**Hand-over after the visit to a track renewal contractor**

They replace sleepers under standing rails with 15 to 24 t excavators, one sleeper at a time, and drive the clips by hand. They want a hydraulic sleeper layer that hangs under a tiltrotator. It takes three concrete sleepers from the stack, spreads them, holds them up against the rails and pushes all twelve spring clips home, with nobody on the track.

- **Sleepers:** 360 kg each, 220 mm wide at the base, flanks leaning in 7°, 170 to 190 mm high at mid-length. Stacked at 280 mm pitch, laid at 600, on some lines 650. At 600 the group must also move 50 mm either way along the track.
- **Track:** 1435 mm gauge; rail 172 mm high, head 72 mm wide. Rail seats differ by up to 20 mm in height between sleeper types.
- **Clips:** 20 kN each. If one jams, its partner must still go home.
- **Threading under the rails:** 500 mm free height above the rail seats until clipping starts.
- **Tiltrotator, supplied with it:** S60 coupler, 60 mm pins at 480 mm centres, 340 mm wide; tilt ±45° at 30 kNm, endless rotation at 7 kNm. With sleepers aboard, 10° of tilt is enough.
- **Supply:** two double-acting circuits, 175 to 200 bar, 30 to 60 l/min; 24 V, one switched and one constant feed.
- **Safety:** no electrical fault or burst hose may drop a sleeper.
- **Spacing:** the driver must see from the cab whether the distance to the last laid sleeper is right.
- **Rail lifter:** one end holds theirs; head 150 x 80 mm, 2 kN.
- **Limits:** 2.4 m across the track, 2.3 m along it, 2.8 t with tiltrotator.
- **Duty:** rain and ballast dust; 80,000 laying cycles before structural repair.

We expect twelve a year, each for one contractor with his own sleepers. Price aim: 150,000 euros complete. We have the usual fabrication, machining and paint shops, and suppliers for castings, forgings, mouldings, gears, heat treatment, plating, hydraulics and electrics.

# The design

**What the tool has to carry**

Three sleepers weigh 1,080 kg. I estimate 470 kg for each gripping section with its two clip modules, so a loaded section hangs with 830 kg and all three with 24.4 kN. The other large loads are the tool's own: 20 kN on each of twelve clips, and the tiltrotator's 30 kNm. X runs along the track, Y along the sleepers, and heights (z) count from the tips of the grip arms.

**Getting arms into a 60 mm gap**

Sleepers 220 wide at 280 pitch leave 60 mm between them, and two neighbouring arms must go down there. Two plain arms side by side would need twice the room. So each section has a narrow arm, 130 wide, facing a forked arm with a 144 slot. Neighbours interleave with 7 mm on each side. Open by 7°, the toes span 120 to 160 from the section's middle, about 10 mm clear of both sleepers.

Clamping by friction alone would make the grip depend on pressure. Instead, toes reach 28 mm in from the blades, under the sleeper. With the grip closed, their tips lie right under the arm pivots, so the weight does not open the arms.

One 50 mm cylinder joins the arm tops: 34.4 kN x 68 mm = 2.3 kNm, or 14 kN at mid-flank. Two links, one on each side, run from above one pivot to below the other and make both arms close evenly. Above the sleeper, sprung rests press it onto the toes. They swing 12°, which covers heights from 170 to 190, and their rollers guide the flanks.

**Spreading three sections**

Rollers in channels would collect ballast dust. The sections slide on two chromed 60 mm shafts of 42CrMo4, in bronze bushes behind wipers. At stack pitch the bending moment is 4.0 kNm per shaft, or 190 MPa. At 10° of tilt the lower shaft takes about 1.36 times that, 260 MPa. The shafts sag by nearly 9 mm when level, so they are ground 0.2 under size and the shift cylinder is pinned at both ends.

A scissor linkage would keep the pitch equal with one drive, but adds many joints with play. I use two cylinders from the middle section outward, with 370 stroke for 280 to 650. Collars on two drilled rods set the pitch at 500, 550, 600 or 650. Friction of a loaded section is about 1.2 kN at 0.15; the pull is 13 kN. A third cylinder shifts the group by ±70.

The beam is two 100 x 100 x 8 tubes instead of one box. This leaves a 280 wide channel for the shift cylinder and hoses. Its stress is about 65 MPa (12.2 kN x 0.85 m over both tubes).

**Clipping inside 2.4 m**

A cylinder lying outside the rail and pushing straight in would end about 1.27 m from the middle (the open shoe's back at 1.03 m, plus 240 mm for a cylinder of 100 stroke), or 2.54 m over both sides. Upright levers with a cylinder above the rail stay within the limit.

One floating cylinder spreads the tops of both levers, so both clips get the same force. Two cylinders per rail seat would mean twelve instead of six, and the price aim speaks against that. The torque is 34.4 kN x 113 mm = 3.9 kNm, which gives 23.7 kN at the middle of the shoe's pocket.

A link keeps the levers in step. Its outer eye is a slot with 10 mm of lost motion each way, so that one clip can go home when the other jams late in its travel.

Each lever pair sits in a carrier that floats ±15 mm on sprung rods. Funnels, 82 apart at the throat, lead it onto the 72 mm rail head, and a screwed-on pad sets its height. Four jack screws lower the carrier by up to 20 mm for low rail seats.

**Keeping the clip gear out of the way**

A hinged module would meet a rail seat 20 mm lower at nearly 3° off square. So each module slides upright on two 30 mm rods, with 553 of travel.

A plain cylinder of that stroke needs a barrel of about 620, ending near z 1550. It would stand 360 above the mast's lugs, unguarded and level with the tiltrotator's top bracket when that is tilted by 45°. I choose a three-stage telescopic cylinder, which ends at 1185, below the tops of its lugs. Its weakest stage pulls 4.4 kN (251 mm² at 175 bar); the module needs about 1.4 kN with friction.

**Plate, bar and price**

Twelve tools need 36 carriages a year. Patterns for castings would have to be paid from those few, and each contractor's sleepers may ask for changes. So the structure is sawn tube and laser-cut plate of S355, welded, with S235 where plate is bent. The plates of the arms, the levers' cheeks and the links are 450 HB wear plate. Bores that must line up are finished after welding where heat would pull them. All six modules are alike. The shapes follow from this: flat plates with edges for fillet welds.

**Coupler, nose and spacing signal**

The S60 pins sit in two 25 mm cheeks on a base held by twelve M16 screws, so the adapter can be changed. The holder for the rail lifter is bolted to the beam's end. Its throat is about 165 wide and 100 high. A laser rangefinder under a hood on one outer section measures to the last sleeper, and an amber, green and amber lamp shows the result.

**Oil that fails safe**

A selector valve shares the two circuits. With its coil off they work shift and spread, and the grip ports are shut. Only while the driver holds the button do they work grips and modules. Each grip cylinder carries its holding valve on the barrel, so a burst hose does not release it. Flow regulators keep shift, spread and grip speeds the same at 30 and 60 l/min.

Hose bundles run between the beam tubes to a manifold in each section. The clip hoses hang in rolling loops beside the masts. Single hoses are laid sideways into open eyes, so one can be changed with its fittings on.

Cylinders, valves, tiltrotator, bushes, wipers, rangefinder and lamps are bought.

**Assembly and service**

Weldments are finished and painted first. Each section is bolted up from grip head, spacer and carriage, then gets its masts. The modules are built on the bench, set between mast head and foot, and the rods are fed down through them. The sections are joined by the spread cylinders, the shafts go in, and the end plates and beam follow. Adapter, valves and hoses come next, the tiltrotator last. Grip arms come out once their links, cylinder pins and split caps are off, and the bearings of arms and clip levers have grease nipples.

**Check against the brief**

The changes called for below before release are not yet in the model: it still has the link between the clip levers, and lacks the levers' own stops, the second grip valve, the rail lifter's latch, wipers on the guide rods and a guard against the full tilt torque.

- **Three 360 kg sleepers, 10° of tilt:** shafts (260 MPa of about 650 yield, quenched and tempered) and beam (65 level, under 130 tilted, of 355) hold by calculation; the whole is to be tested with a proof load. Missed if the middle section's toes catch under full tilt torque: 30 kNm / 1.62 m x 0.81 m / 0.38 m puts 39 kN on each shaft, over 700 MPa. Before release the shafts must be thickened, or a lower tilt pressure settled with the buyer.
- **Pitch 280, 600, 650:** met; the spread cylinders run from 280 to 650, and the collars can be set to stop them at 600.
- **50 mm shift at 600:** met, 70. At 650 the travel stops leave 30.
- **Rail and 20 mm seat difference:** met by the funnels, 82 for the 72 head, and the jack screws' 20 mm.
- **20 kN per clip:** met at the middle of the pocket, 23.7 kN. At its lower edge, with the shoe set lowest, about 21 kN are left before friction and back pressure, so that setting is to be tested; if it falls short, the clip cylinder needs a larger bore.
- **One clip jams:** missed for early jams. The partner goes home only if the jam comes within the last 33 mm of shoe travel; an earlier obstacle puts nearly 90 kN into the link (4.4 kNm / 50 mm at 200 bar) and overloads the carrier. Before release the link must go, and each lever get its own open and home stops on the carrier, so that the cylinder drives whichever clip is free. The stops' strength and the room for the cylinder to wander have to be worked out.
- **500 mm free height:** met, 555 with the shoes set lowest.
- **Coupler and tilt:** met; 60 mm pins at 480, 340 between the cheeks, ±45° at 30 kNm, endless rotation at 7 kNm.
- **Supply:** met for oil, with valve and filter rated 250 bar and 60 l/min; missed for current, as the second grip valve needs one 24 V feed more than the two given.
- **No dropped sleeper:** the circuit covers lost current and burst hoses, to be tested. Missed for a short that keeps the coil energised: the lever for the shift could then open the grips. Before release a second spring-closed valve must go into the grips' opening line, with its own button contact and a core kept apart from the live ones. That takes a third 24 V feed through slip ring and coupling, to be settled with the buyer.
- **Spacing shown:** the signal is there; its view from the cab is to be tested.
- **Rail lifter:** size and load met; 2 kN at the nose's tip pulls about 1.6 kN on each top screw, and even a class 4.6 M12 bears 19. The open throat has no latch, so holding the head on the move is to be tested. Before release a self-closing latch must bar the way out; its shape, and how the driver opens it with nobody on the track, have to be worked out on their lifter.
- **Size:** met; 2.02 m of 2.3 along the track, under 2.2 m of 2.4 across with levers open.
- **Mass:** met, estimated at 2.41 t of 2.8. With sleepers, 3.5 t hang on the boom; whether a 15 t excavator carries that at working reach has to be checked in its load chart.
- **80,000 cycles:** to be tested. The arm and lever welds are the places to watch.
- **Rain and ballast dust:** the shafts have wipers, and rangefinder and lamps are IP67. The guide rods' bushes have no wipers; these must be added before release.
- **150,000 euros:** not costed; bought parts and weldments have to be priced first. Six clip cylinders instead of twelve, welded plate without patterns, and six alike modules serve it.

The telescopic cylinders are made to order, so a spare set should be stocked.

design.py (build123d, millimetres) builds the pieces and their assembly, and ends with product, the parts list, where each made piece names the folder of its shop programs. Its other words: bodies: what moves as one, the first standing still; joins: how the copies of a body hold; joints: a tree, each at 0 in the pose drawn; stops: copies that meet at the end of a range; loops: pins that close a linkage; springs: their two ends; cables: drawn only; order: each copy with the way it comes from, and how far; show: about six seconds of the product at work; stands: false if it is held, hung or bolted down; mounted: what a wall, door or bench holds; part_of: the larger machine; carries: the load of its use; yearly: how many are made in a year; spec: the ratings, loads, sizes and flows of such a product; drives: what moves each axis; tools: tool points with their payload. Part 1 of 4:

FILE: design.py
"""Hydraulic three-sleeper layer with six rail clip modules, hanging under its tiltrotator."""
import math

from build123d import *

# X runs along the track, Y along the sleepers; heights count from the toes of the grip arms.

# ---------------------------------------------------------------- pose and travel
SHIFT, PITCH, HOOD_Z, LEVER_SET = -70, 550, 640, 5
PITCH_RANGE, HOOD_LOW, HOOD_TRAVEL = (280, 650), 603, 553
LEVER_OPEN, LEVER_SHUT, FLOAT, REST_HANG, REST_SWING, TILT = 25, 10, 15, 8, 12, 45
GRIP_RANGE = (-3, 7)                         # the stop screw is set so that the open toes go down between stacked sleepers
TRAVEL_END = 680                             # an outer section meets the travel stops here, short of the lifting eyes
BAR, SLEEPER_KG = 175, 360                   # working pressure, and the load of one grip

# ---------------------------------------------------------------- stock and threads
T6, T8, T10, T12, T15, T20, T25 = 6, 8, 10, 12, 15, 20, 25
BEND_R = {T6: 8, T8: 10, T10: 12}
THREAD_PITCH = {5: 0.8, 6: 1, 8: 1.25, 10: 1.5, 12: 1.75, 16: 2, 20: 2.5}
CLEAR = {6: 6.6, 8: 9, 10: 11, 12: 13.5, 16: 17.5, 20: 22}
SHAFT_WASHER, REST_WASHER, ROD_WASHER = 76, 56, 38
PRESS, SLIDE_PLAY = 0.09, 0.2                # oversize of bushes in their seats; undersize of the long shafts, which bend under load
LEAD_IN = 0.6                                # ground chamfer of the long shafts
PIN, PIN_PLAY, ROLL_PIN, ROLL_L, END_PLAY = 25, 0.06, 6, 40, 0.5
SET_SCREW, SET_THREAD, DOG, DOG_HOLE = 8, 8, (5.5, 4), 6   # ISO 4028 M8x12 keeps each cross pin
HOSE, BUNDLE, LEAD, GROMMET_HOLE = 10, 30, 7, {10: 16, 30: 38}   # DN5 thermoplastic hose, 250 bar, bend radius 30
NIPPLE = (6, 5.5, 10)                        # grease nipple DIN 71412 A: thread, its length, head

# ---------------------------------------------------------------- beam, shafts, nose
BEAM_END, TUBE, TUBE_WALL, TUBE_R, TUBE_Y, BEAM_Z, CAP_T = 900, 100, 8, 12, 190, 930, 5
BEAM_TOP, BEAM_GAP = BEAM_Z + TUBE, TUBE_Y - TUBE / 2
END_X, EYE_Y, EYE_D, EYE_Z = 850, 320, 45, BEAM_Z - 2 * T20
END_BOLTS = [(x, y) for x in (-28, 30) for y in (-60, 60)]
COVER_X, COVER_NOTCH, COVER_SCREWS = (-795, -470), (-718, -40), [(x, -160) for x in (-695, -495)]
COVER = [(-180, 0), (-90, 0), (-90, -40), (30, -40), (30, 0), (232, 0)]
HANGING_X, END_GUSSET_Y, DATA_PLATE, DATA_PLATE_AT = 842, 110, (100, 50, 1), (87, 974)
SHAFT, SHAFT_Y, SHAFT_Z, SHAFT_END = 60, 190, 810, HANGING_X + T20
ADJUSTER, ADJUSTER_Y, ADJUSTER_Z, ADJUSTER_ENDS = 40, 275, 792, (-730, 770)
ADJUSTER_HOLES = [s * x for s in (-1, 1) for x in (200, 220, 240, 560, 610, 660, 710)] + [750]
COLLARS_AT, COLLAR, KEEPER_X, KEEPER = (-710, 750), (60, 40), 46.2, (12, 60)
NOSE_X, NOSE_Z, NOSE_HALF = -BEAM_END - T15 - T20, (925, 1070), 155
NOSE_BOLTS = [(y, 1048) for y in (-135, 135)]
NOSE_SCREWS = [(y, z) for y in (-135, 135) for z in (955, 1000)]
NOSE_ROOF_Z, NOSE_ROOF_SLOPE, NOSE_FLARE, NOSE_THROAT = 1040, 35, 18, 82
NOSE_FLOOR = [(0, 0), (95, 0), (177, -55)]

# ---------------------------------------------------------------- adapter: symmetric S60 coupler, pins 60 at 480, 340 wide
COUPLER_PIN, COUPLER_END, COUPLER_X, COUPLER_Z, COUPLER_HALF = 60, 46, 240, 1270, 170
BASE_Z = BEAM_TOP + 2 * T20
ADAPTER_BOLTS = [(s * x, 262) for s in (-1, 1) for x in (120, 200, 280)]
ADAPTER_EARS = [(-310, 240), (-310, 285, 12), (-90, 285, 12), (-70, 240, 10), (70, 240, 10), (90, 285, 12), (310, 285, 12), (310, 240)]
FLOOR_X, FLOOR_H, GUSSET_X = 335, 90, 160
FEED_X, FEED_H, FEED_Z, FEED_Y, FEED_STUB, FEED_SCREW_Y = 393, 76, 1106, 18, (22, 30), 48
# the automatic coupling under the coupler: four oil lines and a 24 V contact
INLET, INLET_PORTS, INLET_SCREWS = (100, 176, 55), (-68, -34, 0, 34, 68), [(x, y) for x in (-30, 30) for y in (-108, 108)]
COUPLER_LOW, INLET_NIPPLE, INLET_SOCKET = COUPLER_Z - 90, 24, (30, 6)

# ---------------------------------------------------------------- valve group
TRAY_Z, TRAY_SCREWS = BEAM_TOP + T10, [(755, -TUBE_Y), (755, TUBE_Y), (585, -TUBE_Y)]
FILTER_AT, FILTER_PORT, ELBOW = (540, -165), (-92, 28), 28
VALVE_AT, VALVE, VALVE_SCREW_Y, VALVE_WINDOW, COIL = (648, -52), (60, 156, 80), 68, (26, 54), (55, 26)
TEES_AT, TEE_H, PIPE, PIPE_WALL, PIPE_R, PIPE_Z, PIPE_SEAT = [(748, -94), (748, 0)], 74, 16, 2, 32, 1095, 12
TEE_ARM, TEE_SIDE = 58, 50
DISTRIBUTOR, PORT, PORT_PITCH = (90, 170, 90), (20, 13), 28   # G1/4 ports with their spot faces; the block hangs under the tray
PIPE_X = FEED_X + 110 - PIPE_SEAT
LOOP_PIPE = [(PIPE_X, FEED_Y), (560, FEED_Y), (640, 150), (TEES_AT[1][0] + TEE_ARM, 150), (TEES_AT[1][0] + TEE_ARM, TEE_SIDE - PIPE_SEAT)]
HOSE_BRACKETS, BUNDLE_LANES, HOSE_LANES = (520, 300, -200), [(-114, 960), (-70, 960)], [(-126, 1001), (-104, 1001)]   # between the beam tubes

# ---------------------------------------------------------------- section: carriage, spacer and grip head
WEB_X, WEB_OUT, SIDE_Y, SIDE_HALF = 50, 50 + T12, 250, 80
HEAD_TOP, SPACER_Z, SPACER_TOP, CARRIAGE_Z, CARRIAGE_TOP = 468, 508, 720, 760, 872
FLANGE_BOLTS = [(x, y) for x in (-84, 84) for y in (-206, -122, 122, 206)]
BOSS, BOSS_L, SHAFT_BUSH, BUSH_SET, CARRIAGE_HALF = 100, 220, (SHAFT, 65, 60), 10, 80
WIPER, WIPER_LIP = (70, 6.3), (67, 2)        # groove to ISO 6195 A
HOLDER_Y, HOLDER_Z, HOLDER_X = 215, 904, (14, 56)   # hoses of the lift and clip cylinders
RIB_Y, WINDOW, WINDOW_Z = 162, (316, 90), 580
SPREAD_Y, SPREAD_Z, CYL_HOLE, CYL_SCREW, CYL_GAP = 60, 816, 56, 40, PITCH_RANGE[0] - 2 * WEB_OUT   # the spreading cylinders
SPREAD_STROKE = PITCH_RANGE[1] - PITCH_RANGE[0]
SHIFT_Z, SHIFT_STROKE, SHIFT_CLOSED, SHIFT_EYE, SHIFT_NECK = 975, 140, 330, 30, 34   # pinned at both ends, as the shafts sag under load
SHIFT_X, BRACKET_Z, SHIFT_LUG = -SHIFT_STROKE / 2 - SHIFT_CLOSED, 985, SHIFT_EYE / 2 + END_PLAY + T15
MANIFOLD, MANIFOLD_SCREW_Y, MANIFOLD_PORT_X, MANIFOLD_ROWS = (90, 120, 84), 22, 22, (14, 42, 70)   # rows: grip, clip, lift
MAST_BOLT_X, MAST_BOLT_Z, HEAD_SIDE_Z = 58, ((594, 639), (399, 444)), 330
HEAD_RIB = ((172, 460), (116, 322))

# ---------------------------------------------------------------- grip arms and sleeper rests
ARM_X, ARM_Z, ARM_SHAFT, LUG_Y, CHEEK_IN, HORN_Y = 88, 272, 50, 100, 38, 74
CHEEK_OUT = CHEEK_IN + T15
GRIP_PIN, STOP_BAR, STOP_D, STOP_BOSS, STOP_THREAD, STOP_Z, CRANK = (108, 340), (117, 420), 30, 40, 52, 423, 50
CRANK_TURN = math.asin(CRANK / ARM_X)
LINK_PIN = (ARM_X - CRANK * math.sin(CRANK_TURN), CRANK * math.cos(CRANK_TURN))
LINK_L, STUB, WELD_PREP = 2 * math.hypot(*LINK_PIN), (25, 40), 5
STUB_HOLE = T15 + T12 + 2 * END_PLAY + ROLL_PIN / 2
BLADE_FOOT, BLADE_LEAN, BLADE_L, NARROW_HALF, WIDE_HALF, FORK_HALF, TOE = (116, 13.3), 7, 200, 65, 165, 72, (28, 11)
BLADE_RIB, BLADE_RIB_H = ((140, 30), (HORN_Y + T15 / 2, BLADE_L)), 40   # a rib rises to the middle of its horn
SPLIT_BORE, SPLIT_HALF, SPLIT_SCREW, SPLIT_SEAT, SPLIT_SINK, GREASE = 30, 43, 29, 15, 18, (5, 6)   # grease way and the nipple's recess
ARM_CAP, MAST_CAP, ARM_BUSH, ARM_BUSH_FLANGE = 38, 28, (30, 36), (45, 3)
ARM_PLAY, SHOULDER_R = 0.16, 1.2             # the cap's nip takes half of the journal's play
JOURNAL = T25 + ARM_BUSH_FLANGE[1] + END_PLAY
REST_Y, REST_Z, REST_X, REST_END, REST_LOW = 165, 268, WEB_OUT + END_PLAY, 296, 208
REST_HOLE = PIN + 0.6
ROLLER, ROLLER_BORE, ROLLER_X, ROLLER_Y, ROLLER_Z, ROLLER_EAR = (32, 79), 12.2, 121, 327, 136, 12   # they lean like the blades, 4 proud of their ears and plate
SPRING_X, SPRING_SEAT = 95, 100              # the seat lies so far down a head rib
REST_SPRING = dict(wire=3.5, outer=25, active_coils=12, free_length=118, fitted_length=100)

# ---------------------------------------------------------------- mast
MAST_Y, MAST_BACK, MAST_TUBE, MAST_WALL, MAST_R, MAST_Z, MAST_TOP = 350, 300, (60, 80), 6, 9, 290, 1158
ROD, ROD_X, ROD_Y, ROD_SEAT, BUFFER = 30, 95, 355, 6, (30, 50, 8)
TRUNNION_Y, TRUNNION_Z = 471, 1145
GUARD_X, GUARD_SCREWS = 165, [(60, 545), (60, 682)]

# ---------------------------------------------------------------- clip module; heights count from the hood's top
RAIL_Y = 753                                 # 1435 gauge with a 60 kg/m rail, head 72 wide
HOOD_HALF, HOOD_BACK, HOOD_END, HOOD_H, SKIRT_H, BEAD = 130, 505, 1060, 185, 300, 18
HOOD_IN, HOOD_EDGE = HOOD_HALF - T6, T6 + BEND_R[T6]
SLEEVE, SLEEVE_TOP, ROD_BUSH, BUSH_FLANGE = (58, 32), -6, (ROD, 36, 40), (46, 4)
LIFT_PIN, LIFT_PLAY, LIFT_EYE, PIN_TUBE = (427, -254), 0.3, 30, 40   # inside the hood
HANGER, HANGER_SCREW, GUIDE, GUIDE_X, GUIDE_Z = (62, 80, 70), (25, -27), 25, 97, -58   # centring slide
HANGER_KEY, KEY_PLAY, KEY_LEAD = 30, 0.3, 3   # a key is welded inside the hood on each side of a hanger
CARRIER_IN, EAR_Y, EAR_Z, EAR_TOP, REST_UNDER = CHEEK_OUT + END_PLAY, 135, -150, -38, -200
PAD_SCREWS = [(x, y) for x in (-84, 84) for y in (-20, 20)]   # the rail pad is the set-up part for the rail's height: 15 thick under a 60 kg/m rail's 172
CARRIER_OUT = CARRIER_IN + T15
EAR_BUSH, TAB_PLAY, HOSE_LUG = (GUIDE, 28, T15), 0.3, (72, 453, -45)
FUNNEL_TOP, FUNNEL_LEAN, FUNNEL_DROP, FUNNEL_SCREWS = (41, -205), 20, 130, [(y, 38) for y in (22, 55, 88)]
JACK_AT, JACK_Z, JACK_L, JACK_ADJUST, CLAMP_SCREW, NUT_PLATE = (88, 145), -240, 100, 20, (25, -122), 30   # four jack screws lower the carrier on its ear plates, for sleepers with a lower rail seat
PIVOT_Y, PIVOT_Z, LEVER_TOP, LEVER_BUSH, LEVER_HUB, TIE, TIE_AT = 200, -200, (20, 118), (30, 34, 30), 46, 32, (13, -73)   # lever tops, hubs and bushes
SHOE, SHOE_FACE, SHOE_Z, SHOE_SCREWS, SHOE_ADJUST = (166, 65), -12, -142, [(x, 8) for x in (-67, -22, 22, 67)], 20
SHOE_SEAT, LINK_IN = SHOE_FACE + T20 + T12, CHEEK_IN - END_PLAY - T15
CHEEK_TONGUE = SHOE_FACE + T20 + 1           # down to the shoe's middle, a lever's cheek reaches through the shoe plate to just behind the shoe
SYNC_CRANK, SYNC_BOW, SYNC_DEPTH, SYNC_TIE = 50, ((-126, -236), (-76, -157)), 46, (60, -153)   # the twin link that keeps both levers in step
SYNC_LOST, SYNC_SLOT, SYNC_EYE = 10, PIN + 0.4, 42   # its outer eye is a slot, with so much lost motion each way
SYNC_TURN, LEVER_MID = math.degrees(math.asin(SYNC_CRANK / PIVOT_Y)), (LEVER_OPEN - LEVER_SHUT) / 2
SHOE_POCKET = (130, 44), -SHOE[1] / 2, 4   # open at the shoe's lower edge
CENTRING_SPRING = dict(wire=4, outer=35, active_coils=6, free_length=112, fitted_length=EAR_Y - HANGER[1] / 2)

# ---------------------------------------------------------------- cylinders: bore, outside, rod, closed length between pins
CLIP_CYL, GRIP_CYL, PISTON = (50, 60, 28, 336), (50, 60, 28, 187), 25
GRIP_VALVE, GRIP_PORTS, GRIP_PORT_H = (50, 26, 60), (91, 121), 40   # the holding valve lies on the barrel, between the head's webs
SPREAD_CYL, SHIFT_CYL = (40, 50, 25), (50, 60, 28, SHIFT_CLOSED)
LIFT_CYL = ((50, 57, 45), (37, 45, 32), (24, 32, 16))   # telescopic: the barrel and its two stages, each the rod of the one before
LIFT_CLOSED, LIFT_STROKE, LIFT_ABOVE, LIFT_BASE, LIFT_GLAND, LIFT_STEP = 245, 555, 36, 8, 32, 4   # the barrel ends below the tops of the mast's lugs
LIFT_BORE_L = PISTON + LIFT_STROKE / len(LIFT_CYL)
LIFT_FLOOR = LIFT_BASE - LIFT_ABOVE
LIFT_BELOW, LIFT_ROD = LIFT_FLOOR + LIFT_BORE_L + LIFT_GLAND, LIFT_CLOSED - LIFT_FLOOR - 2 * LIFT_STEP
LIFT_BLOCK, LIFT_PORT, LIFT_PIPE = (52, 32, 30), (14, 42, 0), (10, 32)   # both ports look up, between barrel and mast; a pipe leads on to the gland

# ---------------------------------------------------------------- laser kit and tiltrotator
LASER_X, LASER_TOP, LASER_SLOPE, LASER_L, LASER_HALF = WEB_OUT + T8, (100, 612), 45, 170, 62
LASER_PLATE_SCREWS, LASER_SCREWS = [(y, 660) for y in (-45, 45)], [(x, y) for x in (-28, 28) for y in (55, 130)]
LAMP_X, LAMP_Z, LAMP_D, LAMP_END, LAMP_Y, LAMP_TIER, LAMP_SCREWS = 106, 672, 60, 112, -100, 48, [(y, 628) for y in (69, 93)]
SLEW_X, SLEW_Z, TILT_Z, LOCK, LOCK_H, LOCK_X, LOCK_Y = 50, 1400, 1617, 36, 40, 100, 125
LOCK_Z, MOTOR_TURN = COUPLER_Z - (COUPLER_PIN + LOCK_H) / 2, 12
CONNECTOR, CONNECTOR_AT = (56, 130, 76), (-360, 182)   # the carrier's hoses and lead end at this block on the top bracket


# ================================================================ sketches and features that many pieces share
def sin(degrees):
    return math.sin(math.radians(degrees))


def cos(degrees):
    return math.cos(math.radians(degrees))


def turned(point, degrees, about=(0, 0)):
    x, y = point[0] - about[0], point[1] - about[1]
    return about[0] + x * cos(degrees) - y * sin(degrees), about[1] + x * sin(degrees) + y * cos(degrees)


def outline(*corners):
    """A polygon through corners (x, y) or (x, y, radius)."""
    with BuildSketch() as sketch:
        Polygon(*[c[:2] for c in corners], align=None)
        for x, y, radius in (c for c in corners if len(c) == 3):
            fillet(sketch.vertices().sort_by_distance((x, y, 0))[0], radius)
    return sketch.sketch


def symmetric(*half):
    """The outline of which these corners are the half at +x."""
    return outline(*half, *[(-c[0], *c[1:]) for c in reversed(half) if c[0]])


def strip(line, thickness):
    """The section of a bent plate, whose metal lies left of the line."""
    ways = [math.degrees(math.atan2(b[1] - a[1], b[0] - a[0])) for a, b in zip(line, line[1:])]
    near, far, inner = [], [], BEND_R[thickness]
    for (x, y), before, after in zip(line, ways[:1] + ways, ways + ways[-1:]):
        bend = (after - before + 180) % 360 - 180
        dx, dy = turned((0, thickness / cos(bend / 2)), before + bend / 2)
        near.append((x, y, inner + thickness * (bend > 0)) if bend else (x, y))
        far.append((x + dx, y + dy, inner + thickness * (bend < 0)) if bend else (x + dx, y + dy))
    return outline(*near, *reversed(far))


def holes(diameter, places):
    with BuildSketch() as sketch:
        with Locations(*places):
            Circle(diameter / 2)
    return sketch.sketch


def blind_thread(size, depth):
    """A blind tapped hole from z = 0 down: the thread, its core hole and the drill's point."""
    core, floor = (size - THREAD_PITCH[size]) / 2, depth + 3 * THREAD_PITCH[size]
    with BuildPart() as room:
        with BuildSketch(Plane.XZ):
            Polygon((0, 0), (size / 2, 0), (size / 2, -depth), (core, -depth), (core, -floor), (0, -floor - 0.6 * core), align=None)
        revolve(axis=Axis.Z)
    return room.part


def facing(at, way):
    """The place of something round, with its +Z along way."""
    return Plane(at, z_dir=way).location


def across(x, y=0, z=0):
    """A plate across the track: its X lies along Y, its Y is up, its thickness grows with x."""
    return Plane((x, y, z), (0, 1, 0), (1, 0, 0)).location


def along(y, x=0, z=0):
    """A plate along the track: its Y is up, its thickness grows toward -y."""
    return Plane((x, y, z), (1, 0, 0), (0, -1, 0)).location


UP, DOWN, LOW, HIGH = (0, 0, 1), (0, 0, -1), (Align.CENTER, Align.CENTER, Align.MIN), (Align.CENTER, Align.CENTER, Align.MAX)
CUT = Mode.SUBTRACT


def plate(shape, thickness, *cutouts):
    """A flat plate from z = 0 up, less its holes and windows."""
    with BuildPart() as part:
        with BuildSketch():
            add(shape)
            for cutout in cutouts:
                add(cutout, mode=CUT)
        extrude(amount=thickness)
    return part.part


def rectangle(x0, x1, y0, y1, radius=0):
    return outline(*[(x, y, radius) if radius else (x, y) for x, y in ((x0, y0), (x1, y0), (x1, y1), (x0, y1))])


def slots(length, width, places, turn=0):
    with BuildSketch() as sketch:
        with Locations(*places):
            SlotOverall(length, width, rotation=turn)
    return sketch.sketch


def hose_eyes(places, turn):
    """Grommet holes, each open to the plate's edge: a made-up hose is laid in sideways, and its slit grommet is pushed in along it."""
    with BuildSketch() as sketch:
        with Locations(*places):
            Circle(GROMMET_HOLE[HOSE] / 2)
            Rectangle(30, HOSE + 1, rotation=turn, align=(Align.MIN, Align.CENTER))
    return sketch.sketch


def oil_port():
    """The room of a G1/4 port and its spot face, from z = 0 down."""
    with BuildPart() as room:
        Cylinder(PORT[0] / 2, 1, align=HIGH)
        Cylinder(PORT[1] / 2, 12, align=HIGH)
    return room.part


def ring(bore, outside, length, edge=0):
    """A bar, tube or washer from z = 0 up, with chamfered edges."""
    with BuildPart() as part:
        Cylinder(outside / 2, length, align=LOW)
        if bore:
            Hole(bore / 2)
        if edge:
            chamfer(part.edges().filter_by(GeomType.CIRCLE), edge)
    return part.part


def bush_tube(inside, outside, length, seat, depth):
    """A thick tube with a chamfered bush seat in each end."""
    with BuildPart() as part:
        Cylinder(outside / 2, length, align=LOW)
        with Locations(facing((0, 0, 0), DOWN), facing((0, 0, length), UP)):
            CounterBoreHole(inside / 2, seat / 2, depth)
        chamfer([e for e in part.edges().filter_by(GeomType.CIRCLE) if abs(e.arc_center.Z - length / 2) > length / 2 - 1], 1)
    return part.part


def box_tube(width, height, wall, radius, length):
    with BuildPart() as part:
        with BuildSketch():
            RectangleRounded(width, height, radius)
            RectangleRounded(width - 2 * wall, height - 2 * wall, radius - wall, mode=CUT)
        extrude(amount=length)
    return part.part


def tapped_bar(diameter, length, size, depth, edge=0):
    """A round bar with a tapped hole in each end."""
    with BuildPart() as part:
        add(ring(0, diameter, length, edge))
        with Locations(facing((0, 0, 0), DOWN), facing((0, 0, length), UP)):
            add(blind_thread(size, depth), mode=CUT)
    return part.part


def cross_pin(length, diameter=PIN):
    """A pin that lies flush in two 15 mm cheeks; a set screw in the first of them enters its hole."""
    with BuildPart() as part:
        add(ring(0, diameter - PIN_PLAY, length, 1))
        with Locations(facing((0, 0, T15 / 2), (0, 1, 0))):
            Hole(DOG_HOLE / 2)
    return part.part


def pinned(cheek, at, way):
    """A 15 mm cheek, tapped for a set screw from its edge to the pin."""
    with BuildPart() as part:
        add(cheek)
        with Locations(facing((*at, T15 / 2), (*way, 0))):
            Cylinder(SET_SCREW / 2, 50, align=LOW, mode=CUT)
    return part.part


# ================================================================ beam
def make_beam_tube():
    with BuildPart() as part:
        add(box_tube(TUBE, TUBE, TUBE_WALL, TUBE_R, 2 * (BEAM_END - CAP_T)))
        with Locations(*[facing((y + TUBE_Y, TUBE / 2, x + BEAM_END - CAP_T), (0, 1, 0)) for x, y in TRAY_SCREWS + COVER_SCREWS if y < 0]):
            Hole(8 / 2, 2 * TUBE_WALL)
        with Locations(facing((0, -TUBE / 2, 200), (0, -1, 0))):  # vent
            Hole(6 / 2, 2 * TUBE_WALL)
    return part.part


def make_cross_tube():
    with BuildPart() as part:
        add(box_tube(TUBE, TUBE, TUBE_WALL, TUBE_R, 2 * BEAM_GAP))
        with Locations(*[facing((x, -TUBE / 2, BEAM_GAP + y), (0, -1, 0)) for x, y in END_BOLTS]):  # vents, and room for the end screws' tips
            Hole(CLEAR[16] / 2, 2 * TUBE_WALL)
    return part.part


def make_beam_cap():
    return plate(rectangle(-46, 46, -46, 46, 8), CAP_T)


def make_end_pad():
    return plate(rectangle(-TUBE / 2, TUBE / 2, -248, 248, 3), T20, holes(16, END_BOLTS))


def make_adapter_seat():
    shape = outline((460, BEAM_GAP + TUBE_R, 8), (-460, BEAM_GAP + TUBE_R, 8), (-460, 215, 8), (-400, 240, 20), *ADAPTER_EARS, (400, 240, 20), (460, 215, 8))
    return plate(shape, T20, holes(CLEAR[16], ADAPTER_BOLTS))


def make_nose_flange():
    return plate(rectangle(-NOSE_HALF, NOSE_HALF, *NOSE_Z, 12), T20, holes(CLEAR[12], NOSE_BOLTS), holes(12, NOSE_SCREWS))


def make_shift_bracket():
    """The loop of the far section's hoses rolls under its ends."""
    return plate(symmetric((88, BEAM_Z, 10), (88, 980, 15), (BEAM_GAP, 980), (BEAM_GAP, BEAM_TOP - 8)), T25)


def make_bracket_lug():
    return pinned(plate(outline((-SHIFT_NECK, -30), (28, -30, 26), (28, 30, 26), (-SHIFT_NECK, 30)), T15, holes(PIN, [(0, 0)])), (0, 0), (0, 1))


def make_shift_pin():
    return cross_pin(2 * SHIFT_LUG)


def make_hose_bracket():
    shape = outline((-BEAM_GAP, BEAM_Z + 3), (-43, BEAM_Z + 3, 15), (-43, 985, 15), (-88, 1018, 10), (-BEAM_GAP, 1018))
    return plate(shape, T6, holes(GROMMET_HOLE[BUNDLE], BUNDLE_LANES), hose_eyes(HOSE_LANES, 90))


def make_hose_cover():
    """It lies on both beam tubes, over the loop of the far section's hoses; its trough drains at the notch."""
    with BuildPart() as part:
        with BuildSketch(Plane.YZ.offset(COVER_X[0])):
            add(strip(COVER, T6))
        extrude(amount=COVER_X[1] - COVER_X[0])
        with BuildSketch():
            add(rectangle(-BEAM_END, COVER_NOTCH[0], -2 * TUBE_Y, COVER_NOTCH[1], 8))
            add(holes(CLEAR[8], COVER_SCREWS))
        extrude(amount=TUBE, both=True, mode=CUT)
    return part.part


def make_eye_plate():
    return plate(slots(2 * EYE_Y + TUBE, TUBE, [(0, 0)], 90), T20, holes(EYE_D, [(0, -EYE_Y), (0, EYE_Y)]), holes(CLEAR[16], END_BOLTS))


def make_hanging_plate():
    shape = symmetric((268, EYE_Z), (238, 755, 50), (150, 755, 50), (105, 790, 30))
    return plate(shape, T20, holes(SHAFT, [(-SHAFT_Y, SHAFT_Z), (SHAFT_Y, SHAFT_Z)]))


def make_end_gusset():
    return plate(outline((0, 0), (34, 0), (34, -8), (8, -55), (0, -55)), T10)


def make_travel_stop():
    """Its nose meets the edge of the carriage's top."""
    nose = TRAVEL_END + CARRIAGE_HALF - HANGING_X
    return plate(outline((0, 0), (nose, 0), (nose, -24), (0, -60)), T20)


def make_data_plate():
    return plate(rectangle(-DATA_PLATE[0] / 2, DATA_PLATE[0] / 2, -DATA_PLATE[1] / 2, DATA_PLATE[1] / 2, 3), DATA_PLATE[2])


def make_slide_shaft():
    """Its chamfers lead it into the bushes; the fitter screws a nose cone into its end to take it through the wipers."""
    return tapped_bar(SHAFT - SLIDE_PLAY, 2 * SHAFT_END, 20, 40, LEAD_IN)


def make_shaft_washer():
    return ring(CLEAR[20], SHAFT_WASHER, T10, 1)


def make_adjusting_rod():
    start, end = ADJUSTER_ENDS
    with BuildPart() as part:
        Cylinder(ADJUSTER / 2, end - start, align=LOW)
        with Locations(*[facing((0, 0, x - start), (1, 0, 0)) for x in ADJUSTER_HOLES]):
            Hole(CLEAR[10] / 2)
        with Locations(*[facing((0, 0, x - start), (1, 0, 0)) for x in (-KEEPER_X, KEEPER_X)]):
            Hole(KEEPER[0] / 2)
    return part.part


def make_stop_collar():
    with BuildPart() as part:
        add(ring(ADJUSTER + 0.2, *COLLAR, 1))
        with Locations(facing((COLLAR[0] / 2, 0, COLLAR[1] / 2), (1, 0, 0))):  # its screw goes through the rod into the far wall
            CounterBoreHole(10 / 2, CLEAR[10] / 2, COLLAR[0] / 2)
    return part.part


# ================================================================ nose bracket
def make_nose_back():
    return plate(rectangle(-NOSE_HALF, NOSE_HALF, *NOSE_Z, 12), T15, holes(CLEAR[12], NOSE_BOLTS + NOSE_SCREWS))


def make_nose_roof():
    with BuildPart() as part:
        with BuildSketch():
            with BuildLine():
                Polyline((-146, 160), (-105, 0), (105, 0), (146, 160))
                ThreePointArc((146, 160), (0, 210), (-146, 160))
            make_face()
        extrude(amount=T10)
    return part.part


def make_nose_floor():
    with BuildPart() as part:
        with BuildSketch(Plane.YZ):
            add(strip(NOSE_FLOOR, T10))
        extrude(amount=NOSE_HALF, both=True)
    return part.part


def make_nose_side():
    """Stands on the floor and under the roof, flared outward."""
    run, slope = 1 / cos(NOSE_FLARE), sin(NOSE_ROOF_SLOPE) / cos(NOSE_ROOF_SLOPE)
    foot, top = NOSE_Z[0] + T10, NOSE_ROOF_Z - T10 * sin(NOSE_ROOF_SLOPE) * slope
    return plate(outline((0, foot), (98.2 * run, foot), (168 * run, foot - 46.7), (172 * run, foot - 40), (126 * run, top + 126 * slope), (0, top)), T10)


# ================================================================ adapter
def make_adapter_base():
    half = [(-400, 215, 15), (-370, 240, 15), *ADAPTER_EARS, (370, 240, 15), (400, 215, 15)]
    shape = outline(*half, *[(-x, -y, *r) for x, y, *r in half])
    return plate(shape, T20, rectangle(-280, 280, -125, 125, 40), holes(CLEAR[16], [(x, s * y) for x, y in ADAPTER_BOLTS for s in (-1, 1)]))


def make_adapter_cheek():
    shape = symmetric((375, BASE_Z), (375, 1105, 20), (292, 1185, 50), (296, 1352, 50), (150, 1266, 110))
    return plate(shape, T25, holes(COUPLER_END + 0.4, [(-COUPLER_X, COUPLER_Z), (COUPLER_X, COUPLER_Z)]))


def make_adapter_floor():
    with BuildPart() as part:
        with BuildSketch(Plane.YZ):
            add(strip([(-FLOOR_X, FLOOR_H), (-FLOOR_X, 0), (FLOOR_X, 0), (FLOOR_X, FLOOR_H)], T10))
        extrude(amount=COUPLER_HALF, both=True)
        with BuildSketch():  # the inlet block's window and screws
            with Locations((0, SLEW_X)):
                RectangleRounded(INLET[1] + 2, INLET[0] + 2, 5)
            add(holes(10, [(y, SLEW_X + x) for x, y in INLET_SCREWS]))
        extrude(amount=T10, mode=CUT)
        with BuildSketch(Plane.XZ.offset(-FLOOR_X)):  # hose way, behind the feed guard
            add(rectangle(-98, 98, FLOOR_H - 40, FLOOR_H - 10, 10))
        extrude(amount=T10, mode=CUT)
    return part.part


def make_inlet_block():
    """The tool's half of the automatic coupling; its flange lies on z = 0, and its outlets point along X."""
    with BuildPart() as part:
        add(plate(rectangle(-INLET[0] / 2, INLET[0] / 2, -124, 124, 8), T10, holes(CLEAR[10], INLET_SCREWS)))
        with BuildSketch():
            RectangleRounded(*INLET[:2], 5)
        extrude(amount=-INLET[2])
        with Locations(*[(0, y, 0) for y in INLET_PORTS]):
            add(ring(0, INLET_NIPPLE, COUPLER_LOW + INLET_SOCKET[1] - BASE_Z - FLOOR_H, 2))
        with Locations(*[facing((INLET[0] / 2, y, 20 - INLET[2]), (1, 0, 0)) for y in INLET_PORTS]):
            Hole(21 / 2, 14)
    return part.part


def make_coupler_pin():
    with BuildPart() as part:
        add(ring(0, COUPLER_END, 2 * (COUPLER_HALF + T25), 1))
        with Locations((0, 0, T25)):
            Cylinder(COUPLER_PIN / 2, 2 * COUPLER_HALF, align=LOW)
    return part.part


def make_adapter_gusset():
    return plate(outline((0, 0), (80, 0), (80, 8), (28, 28, 50), (10, 78), (0, 78)), T15)


def make_feed_guard():
    with BuildPart() as part:
        with BuildSketch(Plane.YZ):
            add(strip([(0, 0), (FEED_H, 0), (FEED_H, FEED_X - FLOOR_X)], T8))
        extrude(amount=105, both=True)
        with BuildSketch():
            add(holes(FEED_STUB[0] + 2, [(s * FEED_Y, PIPE_Z - BASE_Z) for s in (-1, 1)]))
            add(holes(8, [(s * FEED_SCREW_Y, FEED_Z - BASE_Z) for s in (-1, 1)]))
            add(rectangle(58, 125, -20, 28, 8))  # the second circuit's hoses pass under this corner
        extrude(amount=T8, mode=CUT)
    return part.part


# ================================================================ valve group
def valve_screws():
    return [(VALVE_AT[0], VALVE_AT[1] + s * VALVE_SCREW_Y) for s in (-1, 1)]


def make_valve_tray():
    shape = outline((785, -210, 6), (785, 210, 6), (722, 210, 6), (722, 32, 8), (605, 32, 8), (605, -125, 8), (505, -125, 12), (505, -210, 12), (605, -210, 12), (605, -138, 4), (722, -138, 4), (722, -210, 6))
    (x, y), (u, v) = VALVE_AT, VALVE_WINDOW
    return plate(shape, T10, holes(CLEAR[8], TRAY_SCREWS + valve_screws()), holes(CLEAR[10], TEES_AT), holes(8, [FILTER_AT]), rectangle(x - u, x + u, y - v, y + v, 8))


def make_loop_pipe():
    with BuildPart() as part:
        with BuildLine() as path:
            FilletPolyline(*LOOP_PIPE, radius=PIPE_R)
        with BuildSketch(Plane((*LOOP_PIPE[0], 0), z_dir=(1, 0, 0))):
            Circle(PIPE / 2)
            Circle(PIPE / 2 - PIPE_WALL, mode=CUT)
        sweep(path=path.wire())
    return part.part


def make_feed_pipe():
    return ring(PIPE - 2 * PIPE_WALL, PIPE, VALVE_AT[0] - VALVE[0] / 2 - 30 + PIPE_SEAT - PIPE_X)


def union(length, socket=True):
    """A cutting-ring fitting along +Z: hexagon, neck and union nut; one without a socket is capped, or screwed to its neighbour."""
    with BuildPart() as part:
        Cylinder(11, length, align=LOW)
        for z, high in ((0, 8), (length - 18, 18)):
            with BuildSketch(Plane.XY.offset(z)):
                RegularPolygon(13.5, 6, major_radius=False)
            extrude(amount=high)
        if socket:
            with Locations((0, 0, length)):
                Hole(PIPE / 2, PIPE_SEAT)
    return part.part


def make_feed_block():
    """A bulkhead: two hoses come to its back, and two pipes leave its face."""
    with BuildPart() as part:
        add(ring(0, 70, 48, 3))
        add(plate(slots(2 * FEED_SCREW_Y + 20, 20, [(0, 0)]), T8, holes(CLEAR[8], [(-FEED_SCREW_Y, 0), (FEED_SCREW_Y, 0)])))
        with Locations(*[(s * FEED_Y, PIPE_Z - FEED_Z, 0) for s in (-1, 1)]):  # inlets
            Cylinder(FEED_STUB[0] / 2, FEED_STUB[1], align=HIGH)
    return part.part


def make_feed_union():
    with BuildPart() as part:
        add(union(62))
        with Locations((0, 0, 26)):
            Box(27, 27, 22)
    return part.part


def make_pressure_filter():
    with BuildPart() as part:
        add(ring(0, 46, 72, 2))
        with Locations((0, 0, 72)):
            add(ring(0, 42, 58, 2))
        Cylinder(8 / 2, T10, align=HIGH)
        reach, high = FILTER_PORT[0] - FILTER_AT[1], FILTER_PORT[1]
        with Locations(facing((0, 18, high), (0, 1, 0))):  # outlet, with an elbow to the valve
            add(union(reach - ELBOW / 2 - 18, False))
        with Locations((0, reach, high)):
            Box(ELBOW, ELBOW, ELBOW)
        with Locations(facing((-18, 0, high), (-1, 0, 0))):  # inlet
            add(union(32, False))
    return part.part


def make_selector_valve():
    with BuildPart() as part:
        Box(*VALVE, align=LOW)
        chamfer(part.edges().filter_by(Axis.Z), 2)
        with Locations(facing((-VALVE[0] / 2, -FEED_Y - VALVE_AT[1], PIPE_Z - TRAY_Z), (-1, 0, 0))):
            add(union(30))
        with Locations(facing((-VALVE[0] / 2, FILTER_PORT[0] - VALVE_AT[1], FILTER_PORT[1]), (-1, 0, 0))):
            add(union(VALVE_AT[0] - VALVE[0] / 2 - FILTER_AT[0] - ELBOW / 2, False))
        with Locations(facing((0, VALVE[1] / 2, COIL[1]), (0, 1, 0))):  # solenoid
            Cylinder(21, COIL[0], align=LOW)
        with BuildSketch(Plane.XY.offset(VALVE[2])):
            RegularPolygon(14, 6)
        extrude(amount=12)
        with Locations((0, -VALVE_SCREW_Y), (0, VALVE_SCREW_Y)):
            Hole(CLEAR[8] / 2)
    return part.part


def make_coupling_tee():
    with BuildPart() as part:
        Box(38, 38, TEE_H, align=LOW)
        chamfer(part.edges().filter_by(Axis.Z), 5)
        high = PIPE_Z - TRAY_Z
        with Locations(facing((19, 0, high), (1, 0, 0))):
            add(union(TEE_ARM + 14, False))
        with Locations((TEE_ARM, 0, high)):
            Box(ELBOW, ELBOW, ELBOW)
        with Locations(facing((TEE_ARM, ELBOW / 2, high), (0, 1, 0))):
            add(union(TEE_SIDE - ELBOW / 2))
        with Locations(facing((-19, 0, high - 14), (-1, 0, 0))):
            add(union(TEES_AT[0][0] - 19 - VALVE_AT[0] - VALVE[0] / 2, False))
        with Locations((0, 0, TEE_H)):
            Hole(20 / 2, 16)
        with Locations(facing((0, 0, 0), DOWN)):
            Hole(10 / 2, 18)
    return part.part


def make_quick_coupling():
    with BuildPart() as part:
        with BuildSketch():
            RegularPolygon(22, 6)
        extrude(amount=26)
        with Locations((0, 0, 26)):
            add(ring(22, 38, 30, 1.5))
        Cylinder(20 / 2, 14, align=HIGH)
    return part.part


def make_distributor():
    """Its pad meets the valve's eight outlets through the tray; it branches them to eighteen ports on its -X face."""
    with BuildPart() as part:
        Box(*DISTRIBUTOR, align=HIGH)
        with BuildSketch():
            RectangleRounded(2 * VALVE_WINDOW[0] - 2, 2 * VALVE_WINDOW[1] - 2, 8)
        extrude(amount=T10)
        with Locations(*[facing((-DISTRIBUTOR[0] / 2, (i - 2.5) * PORT_PITCH, k * PORT_PITCH - DISTRIBUTOR[2] / 2), (-1, 0, 0)) for i in range(6) for k in (-1, 0, 1)]):
            add(oil_port(), mode=CUT)
        with Locations((0, -VALVE_SCREW_Y), (0, VALVE_SCREW_Y)):
            Hole(8 / 2, 24)
    return part.part


def make_section_manifold():
    """The feed and spread ports are on top; each end has one for the grip and two each for a module's clip and lift cylinders."""
    ends = [(0, MANIFOLD_ROWS[0])] + [(s * MANIFOLD_PORT_X, z) for z in MANIFOLD_ROWS[1:] for s in (-1, 1)]
    with BuildPart() as part:
        Box(*MANIFOLD, align=LOW)
        chamfer(part.edges().filter_by(Axis.Z), 3)
        with Locations(*[facing((x, s * MANIFOLD[1] / 2, z), (0, s, 0)) for x, z in ends for s in (-1, 1)],
                       *[(i * PORT_PITCH, (k - 1.5) * PORT_PITCH, MANIFOLD[2]) for i in (-1, 0, 1) for k in range(4)]):
            add(oil_port(), mode=CUT)
        with Locations(*[facing((0, y, 0), DOWN) for y in (-MANIFOLD_SCREW_Y, MANIFOLD_SCREW_Y)]):
            Hole(8 / 2, 20)
    return part.part


# ================================================================ sections
def make_slide_boss():
    with BuildPart() as part:
        add(ring(SHAFT_BUSH[1], BOSS, BOSS_L))
        with Locations(facing((0, 0, 0), UP), facing((0, 0, BOSS_L), DOWN)):
            Cylinder(WIPER_LIP[0] / 2, WIPER_LIP[1], align=LOW, mode=CUT)
            with Locations((0, 0, WIPER_LIP[1])):
                Cylinder(WIPER[0] / 2, WIPER[1], align=LOW, mode=CUT)
        rims = part.edges().group_by(Axis.Z)
        chamfer(rims[0] + rims[-1], 1)
    return part.part


def make_carriage_web():
    cylinders = [(-SPREAD_Y, SPREAD_Z), (SPREAD_Y, SPREAD_Z)]
    return plate(rectangle(-160, 160, CARRIAGE_Z, CARRIAGE_TOP), T12, holes(BOSS, [(-SHAFT_Y, SHAFT_Z), (SHAFT_Y, SHAFT_Z)]),
                 holes(CYL_HOLE, cylinders), holes(10, [(y, z + s * CYL_SCREW) for y, z in cylinders for s in (-1, 1)]))


def hose_windows():
    return [rectangle(-38, 38, y0, y1, 15) for y0, y1 in ((62, 150), (-150, -62))]


def make_carriage_top():
    return plate(rectangle(-CARRIAGE_HALF, CARRIAGE_HALF, -235, 235, 15), T12, *hose_windows())


def make_shift_post():
    foot = CARRIAGE_TOP + T12 - SHIFT_Z
    shape = outline((-WEB_OUT, foot), (75, foot), (75, foot + 10), (28, 30, 24), (-30, 30, 24), (-30, foot + 45, 20), (-WEB_OUT, foot + 10))
    return pinned(plate(shape, T15, holes(PIN, [(0, 0)])), (0, 0), (0, 1))


def make_hose_holder():
    foot = CARRIAGE_TOP + T12 - HOLDER_Z
    return plate(symmetric((75, foot), (75, 17, 8)), T6, hose_eyes([(s * x, 0) for x in HOLDER_X for s in (-1, 1)], 90))


def flange_outline():
    return symmetric((105, -SIDE_Y, 12), (105, -100, 10), (72, -80, 10), (72, 80, 10), (105, 100, 10), (105, SIDE_Y, 12))


def make_tapped_flange():
    return plate(flange_outline(), T20, rectangle(-38, 38, -150, 150, 15), holes(16, FLANGE_BOLTS))


def make_spacer_flange():
    return plate(flange_outline(), T20, *hose_windows(), holes(CLEAR[16], FLANGE_BOLTS), holes(CLEAR[8], [(0, -MANIFOLD_SCREW_Y), (0, MANIFOLD_SCREW_Y)]))


def screw_reliefs(heights):
    """Notches in a web's edges, for the tips of the mast screws."""
    return slots(70, 22, [(s * SIDE_Y, z) for z in heights for s in (-1, 1)])


def make_spacer_web():
    return plate(rectangle(T20 - SIDE_Y, SIDE_Y - T20, SPACER_Z, SPACER_TOP), T12, slots(*WINDOW, [(0, WINDOW_Z)]), holes(10, LASER_PLATE_SCREWS), screw_reliefs(MAST_BOLT_Z[0]))


def mast_bolts(heights):
    return [(s * MAST_BOLT_X, z) for z in heights for s in (-1, 1)]


def make_spacer_side():
    return plate(rectangle(-SIDE_HALF, SIDE_HALF, SPACER_Z, SPACER_TOP), T20, holes(16, mast_bolts(MAST_BOLT_Z[0])))


def make_spacer_rib():
    high = SPACER_TOP - SPACER_Z
    return plate(outline((0, 0), (40, 0), (40, 30, 20), (22, 65, 30), (22, high - 65, 30), (40, high - 30, 20), (40, high), (0, high)), T10)


def make_head_web():
    lug_top, lug_out = ARM_Z + SPLIT_HALF, LUG_Y + T25
    shape = symmetric((SIDE_Y - T20, HEAD_TOP), (SIDE_Y - T20, HEAD_SIDE_Z), (195, 232, 30), (lug_out, 232), (lug_out, lug_top), (95, lug_top), (95, 395, 35))
    return plate(shape, T12, holes(REST_HOLE, [(-REST_Y, REST_Z), (REST_Y, REST_Z)]), holes(STOP_BOSS + 0.3, [(0, STOP_Z)]), screw_reliefs(MAST_BOLT_Z[1]))


def make_head_side():
    return plate(rectangle(-SIDE_HALF, SIDE_HALF, HEAD_SIDE_Z, HEAD_TOP), T20, holes(16, mast_bolts(MAST_BOLT_Z[1])))


def make_head_rib():
    """A rest's spring stands on it; the grip cylinder's pins pass its lower end."""
    length, seat = math.dist(*HEAD_RIB), SPRING_X - WEB_OUT
    return plate(outline((0, 0), (length, 0), (length, 10), (length - 18, 18, 10), (length - 43, seat + 16, 8), (40, seat + 16, 30), (0, 40)), T10, holes(12, [(SPRING_SEAT, seat)]))


def make_stop_boss():
    """It carries the stop screw, and shares its load between both webs."""
    with BuildPart() as part:
        Cylinder(STOP_BOSS / 2, 2 * WEB_OUT, align=LOW)
        with Locations((0, 0, 2 * WEB_OUT)):
            add(blind_thread(16, STOP_THREAD), mode=CUT)
    return part.part


def make_arm_lug():
    with BuildPart() as part:
        add(plate(rectangle(-ARM_X, ARM_X, -SPLIT_HALF, SPLIT_HALF), T25, holes(ARM_BUSH[1], [(-ARM_X, 0), (ARM_X, 0)])))
        with Locations(*[facing((s * ARM_X, y, T25 / 2), (s, 0, 0)) for s in (-1, 1) for y in (-SPLIT_SCREW, SPLIT_SCREW)]):
            add(blind_thread(10, 22), mode=CUT)
    return part.part

def split_cap(depth, bore):
    """Closes a lug's half bore, on milled faces; a grease nipple sits in the middle recess."""
    shape = outline((0, -SPLIT_HALF), (depth - 8, -SPLIT_HALF), (depth, -16), (depth, 16), (depth - 8, SPLIT_HALF), (0, SPLIT_HALF))
    with BuildPart() as part:
        add(plate(shape, T25, holes(bore, [(0, 0)])))
        with Locations(*[facing((depth, y, T25 / 2), (1, 0, 0)) for y in (-SPLIT_SCREW, SPLIT_SCREW)]):
            CounterBoreHole(CLEAR[10] / 2, SPLIT_SINK / 2, depth - SPLIT_SEAT)
        with Locations(facing((depth, 0, T25 / 2), (1, 0, 0))):
            CounterBoreHole(NIPPLE[0] / 2, SPLIT_SINK / 2, GREASE[1])
    return part.part


def make_arm_cap():
    return split_cap(ARM_CAP, ARM_BUSH[1])


def make_arm_bush():
    """Its cap nips it; its flange lies between the lug and the shaft's shoulder."""
    with BuildPart() as part:
        Cylinder((ARM_BUSH[1] + PRESS) / 2, T25, align=LOW)
        Cylinder(ARM_BUSH_FLANGE[0] / 2, ARM_BUSH_FLANGE[1], align=HIGH)
        Hole(ARM_BUSH[0] / 2)
        chamfer(part.edges().group_by(Axis.Z)[0].sort_by(SortBy.RADIUS)[0], 1)
        with Locations(facing((0, 0, T25 / 2), (1, 0, 0))):
            Hole(GREASE[0] / 2)
    return part.part


# ================================================================ grip arms
def on_blade(run, depth=T10):
    """The point so far up a blade from its foot, and so deep behind its face."""
    return turned((BLADE_FOOT[0] + depth, BLADE_FOOT[1] + run), BLADE_LEAN, BLADE_FOOT)


def blade_seat():
    """A cheek stands on the blade's top edge, and runs down its back."""
    return on_blade(BLADE_L, 0), on_blade(BLADE_L)


def make_narrow_cheek():
    shape = outline(on_blade(20), (127, 36), (138, 215, 200), (131, 365, 100), (141, 443, 20), (94, 443, 20), (84, 352, 40), (32, 328, 22), (54, 238, 25), *blade_seat())
    cheek = plate(shape, T15, holes(ARM_SHAFT + 0.3, [(ARM_X, ARM_Z)]), holes(PIN, [GRIP_PIN]), holes(STOP_D + 0.3, [STOP_BAR]), holes(STUB[0] + 0.2, [(LINK_PIN[0], ARM_Z + LINK_PIN[1])]))
    return pinned(cheek, GRIP_PIN, (1, 0))


def make_wide_cheek():
    shape = outline(on_blade(165), (114, 177), (126, 250, 100), (135, 365, 24), (82, 365, 24), (45, 285, 30), (34, 208, 22), *blade_seat())
    cheek = plate(shape, T15, holes(ARM_SHAFT + 0.3, [(ARM_X, ARM_Z)]), holes(PIN, [GRIP_PIN]), holes(STUB[0] + 0.2, [(LINK_PIN[0], ARM_Z - LINK_PIN[1])]))
    return pinned(cheek, GRIP_PIN, (1, 0))


def make_wide_horn():
    """It stands on the ends of blade and rib, and takes their load to the shaft; it is open toward the link, which comes off past it."""
    back = T10 + BLADE_RIB_H
    shape = outline(on_blade(BLADE_L, 0), on_blade(BLADE_L, back), (*on_blade(BLADE_L + 15, back), 60), (122, 308, 20), (92, 308))
    return plate(shape, T15, holes(ARM_SHAFT + 0.3, [(ARM_X, ARM_Z)]))


def make_narrow_blade():
    return plate(rectangle(-NARROW_HALF, NARROW_HALF, 0, BLADE_L), T10)


def make_wide_blade():
    return plate(symmetric((FORK_HALF, 155, 22), (FORK_HALF, 0), (WIDE_HALF, 0), (WIDE_HALF, 72, 40), (112, BLADE_L, 20)), T10)


def make_blade_rib():
    """It runs aslant, so one edge of its square end meets the horn and leaves a groove for the weld."""
    (x0, y0), (x1, y1) = BLADE_RIB
    length = math.dist(*BLADE_RIB) - T10 / 2 * (x0 - x1) / (y1 - y0)
    return plate(outline((0, 0), (length, 0), (length, BLADE_RIB_H), (0, 6)), T10)


def make_narrow_toe():
    return plate(rectangle(-NARROW_HALF, NARROW_HALF, -TOE[0], TOE[1], 3), T10)


def make_wide_toe():
    half = (WIDE_HALF - FORK_HALF) / 2
    return plate(rectangle(-half, half, -TOE[0], TOE[1], 3), T10)


def make_arm_shaft():
    with BuildPart() as part:
        Cylinder((ARM_BUSH[0] - ARM_PLAY) / 2, 2 * (LUG_Y + T25))
        chamfer(part.edges().filter_by(GeomType.CIRCLE), 1)
        Cylinder(ARM_SHAFT / 2, 2 * (LUG_Y + T25 - JOURNAL))
        fillet([e for e in part.edges().filter_by(GeomType.CIRCLE) if abs(e.arc_center.Z) < LUG_Y and e.radius < ARM_BUSH[0] / 2], SHOULDER_R)
    return part.part


def make_stop_bar():
    """It meets the stop screw when the grip is open."""
    return ring(0, STOP_D, 2 * CHEEK_OUT)


def make_grip_link():
    """One on each side of the arms; the pair bears the cylinder's whole torque when one jaw is blocked."""
    return plate(slots(LINK_L + 42, 42, [(0, 0)]), T12, holes(STUB[0], [(-LINK_L / 2, 0), (LINK_L / 2, 0)]))


def make_link_stub():
    with BuildPart() as part:
        Cylinder((STUB[0] - 0.1) / 2, STUB[1], align=LOW)
        chamfer(part.edges().sort_by(Axis.Z)[0], WELD_PREP)
        chamfer(part.edges().sort_by(Axis.Z)[-1], 1)
        with Locations(facing((0, 0, STUB_HOLE), (1, 0, 0))):
            Hole(ROLL_PIN / 2)
    return part.part


def make_cylinder_pin():
    return cross_pin(2 * CHEEK_OUT)


# ================================================================ sleeper rests
def spring_line(run):
    """The point so far along a rest's spring from its seat on the head rib."""
    (y0, z0), (y1, z1) = HEAD_RIB
    return turned((y0 + SPRING_SEAT, z0 + T10 / 2 + run), math.degrees(math.atan2(z1 - z0, y1 - y0)), HEAD_RIB[0])


def make_rest_cheek():
    """The springs hold its heel on the arm lug; a sleeper lifts it, at most until its horn meets the head's side."""
    heel = turned((LUG_Y + T25, 238), REST_HANG, (REST_Y, REST_Z))
    horn = [turned((y, HEAD_SIDE_Z), REST_HANG - REST_SWING, (REST_Y, REST_Z)) for y in (254, 228)]
    shape = outline(heel, (170, REST_LOW), (REST_END, REST_LOW), (REST_END, 262), *horn, (205, 302, 15), (131, 302, 30))
    return plate(shape, T12, holes(REST_HOLE, [(REST_Y, REST_Z)]))


def make_spring_lug():
    """Its foot is welded to the rest's cheek; the spring bears on its head."""
    foot = REST_X + T12
    shape = outline((foot, 54), (foot, 30), (SPRING_X - 13, 12), (SPRING_X - 13, -14, 8), (SPRING_X + 14, -14, 8), (SPRING_X + 14, 20, 20), (foot + 12, 54))
    return plate(shape, T12, holes(12, [(SPRING_X, 0)]))


def make_rest_end():
    """Its notch lies behind the rollers, 200 wide at the top."""
    on_leg = lambda side, up: turned((ROLLER_X + side * ROLLER_EAR, ROLLER_Z + up), BLADE_LEAN, (ROLLER_X, ROLLER_Z))
    foot = [on_leg(s, -END_PLAY - T15) for s in (1, -1)]
    shape = symmetric((132, 262, 8), *foot, (on_leg(-1, REST_LOW - ROLLER_Z)[0], REST_LOW, 8))
    return plate(shape, T12, holes(12, [(0, 244), (-48, 226), (48, 226), (-110, 244), (110, 244)]))


def make_rest_floor():
    return plate(rectangle(-REST_X, REST_X, 176, REST_END), T10)


def make_rest_pad():
    return plate(rectangle(-60, 60, 254, 294, 6), T10)


def roller_ear(hole, thickness):
    half, back = ROLLER_EAR, REST_END + T12 - ROLLER_Y
    return plate(symmetric((half, back), (half, half, half - 1)), thickness, holes(hole, [(0, 0)]))


def make_upper_ear():
    return roller_ear(12.3, T10)


def make_lower_ear():
    return roller_ear(10, T15)


def make_roller():
    return ring(ROLLER_BORE, *ROLLER, 1)


def make_rest_shaft():
    return tapped_bar(PIN, 2 * (REST_X + T12), 12, 24)


def make_rest_washer():
    return ring(CLEAR[12], REST_WASHER, T6, 1)


def coil_spring(s):
    return ring(s["outer"] - 2 * s["wire"], s["outer"], s["fitted_length"])


def make_rest_spring():
    """It presses the rest down on the sleeper, and so the sleeper on the toes; a screw's shank centres each end."""
    return coil_spring(REST_SPRING)


# ================================================================ masts
def make_mast_tube():
    with BuildPart() as part:
        add(box_tube(*MAST_TUBE, MAST_WALL, MAST_R, MAST_TOP - MAST_Z))
        with Locations(facing((0, -MAST_TUBE[1] / 2, 30), (0, -1, 0))):  # vent
            Hole(6 / 2, 12)
    return part.part


def make_mast_side():
    back = SIDE_Y + T15
    shape = outline((365, MAST_Z), (365, MAST_TOP), (306, MAST_TOP), (296, 1003, 30), (243, 930, 10), (243, 766, 5), (back, 762, 5), (back, 365), (305, MAST_Z))
    return plate(shape, T10, holes(ADJUSTER + 1.4, [(ADJUSTER_Y, ADJUSTER_Z)]))


def make_mast_back():
    guard = [(s * x, z) for x, z in GUARD_SCREWS for s in (-1, 1)]
    return plate(rectangle(-SIDE_HALF, SIDE_HALF, 370, 712, 8), T15, holes(CLEAR[16], mast_bolts(sum(MAST_BOLT_Z, ()))), holes(12, guard))


def mast_end(front, seat):
    shape = symmetric((45, MAST_BACK, 10), (ROD_X + 28, ROD_Y - 32, 26), (ROD_X + 28, ROD_Y + 30, 26), *front)
    return plate(shape, T15, holes(seat, [(-ROD_X, ROD_Y), (ROD_X, ROD_Y)]))


def make_mast_head():
    return mast_end([(MAST_TUBE[0] / 2, ROD_Y + 30), (MAST_TUBE[0] / 2 - 4, 392)], ROD)


def make_mast_foot():
    with BuildPart() as part:
        add(mast_end([(60, ROD_Y + 30, 10), (40, 398, 10)], CLEAR[12]))
        with Locations(*[(s * ROD_X, ROD_Y, T15) for s in (-1, 1)]):
            Cylinder(ROD / 2, ROD_SEAT, align=HIGH, mode=CUT)
    return part.part


def make_mast_tab():
    """It keeps the two lift hoses apart where they come over the mast's head."""
    top = MAST_TOP + T15
    return plate(outline((MAST_BACK - 16, MAST_TOP - 10, 6), (MAST_BACK, MAST_TOP - 10), (MAST_BACK, top), (MAST_BACK + 18, top), (MAST_BACK + 18, top + 14, 10), (MAST_BACK - 16, top + 14, 10)), T8)


def make_mast_lug():
    low, high = TRUNNION_Z - SPLIT_HALF, TRUNNION_Z + SPLIT_HALF
    shape = outline((365, 1060), (392, 1060), (398, 1085, 10), (425, low, 16), (TRUNNION_Y, low), (TRUNNION_Y, high), (ROD_Y + 30, high, 5), (ROD_Y + 30, MAST_TOP), (365, MAST_TOP))
    with BuildPart() as part:
        add(plate(shape, T25, holes(SPLIT_BORE, [(TRUNNION_Y, TRUNNION_Z)])))
        with Locations(*[facing((TRUNNION_Y, TRUNNION_Z + z, T25 / 2), (1, 0, 0)) for z in (-SPLIT_SCREW, SPLIT_SCREW)]):
            add(blind_thread(10, 22), mode=CUT)
    return part.part


def make_mast_cap():
    return split_cap(MAST_CAP, SPLIT_BORE)


def make_guide_rod():
    """It is fed down through the mast's head and the bushes, into its seat in the foot."""
    return tapped_bar(ROD - SLIDE_PLAY, MAST_TOP + T15 - MAST_Z + ROD_SEAT, 12, 32, LEAD_IN)


def make_buffer():
    return ring(*BUFFER)


def make_rod_washer():
    return ring(CLEAR[12], ROD_WASHER, T6, 1)
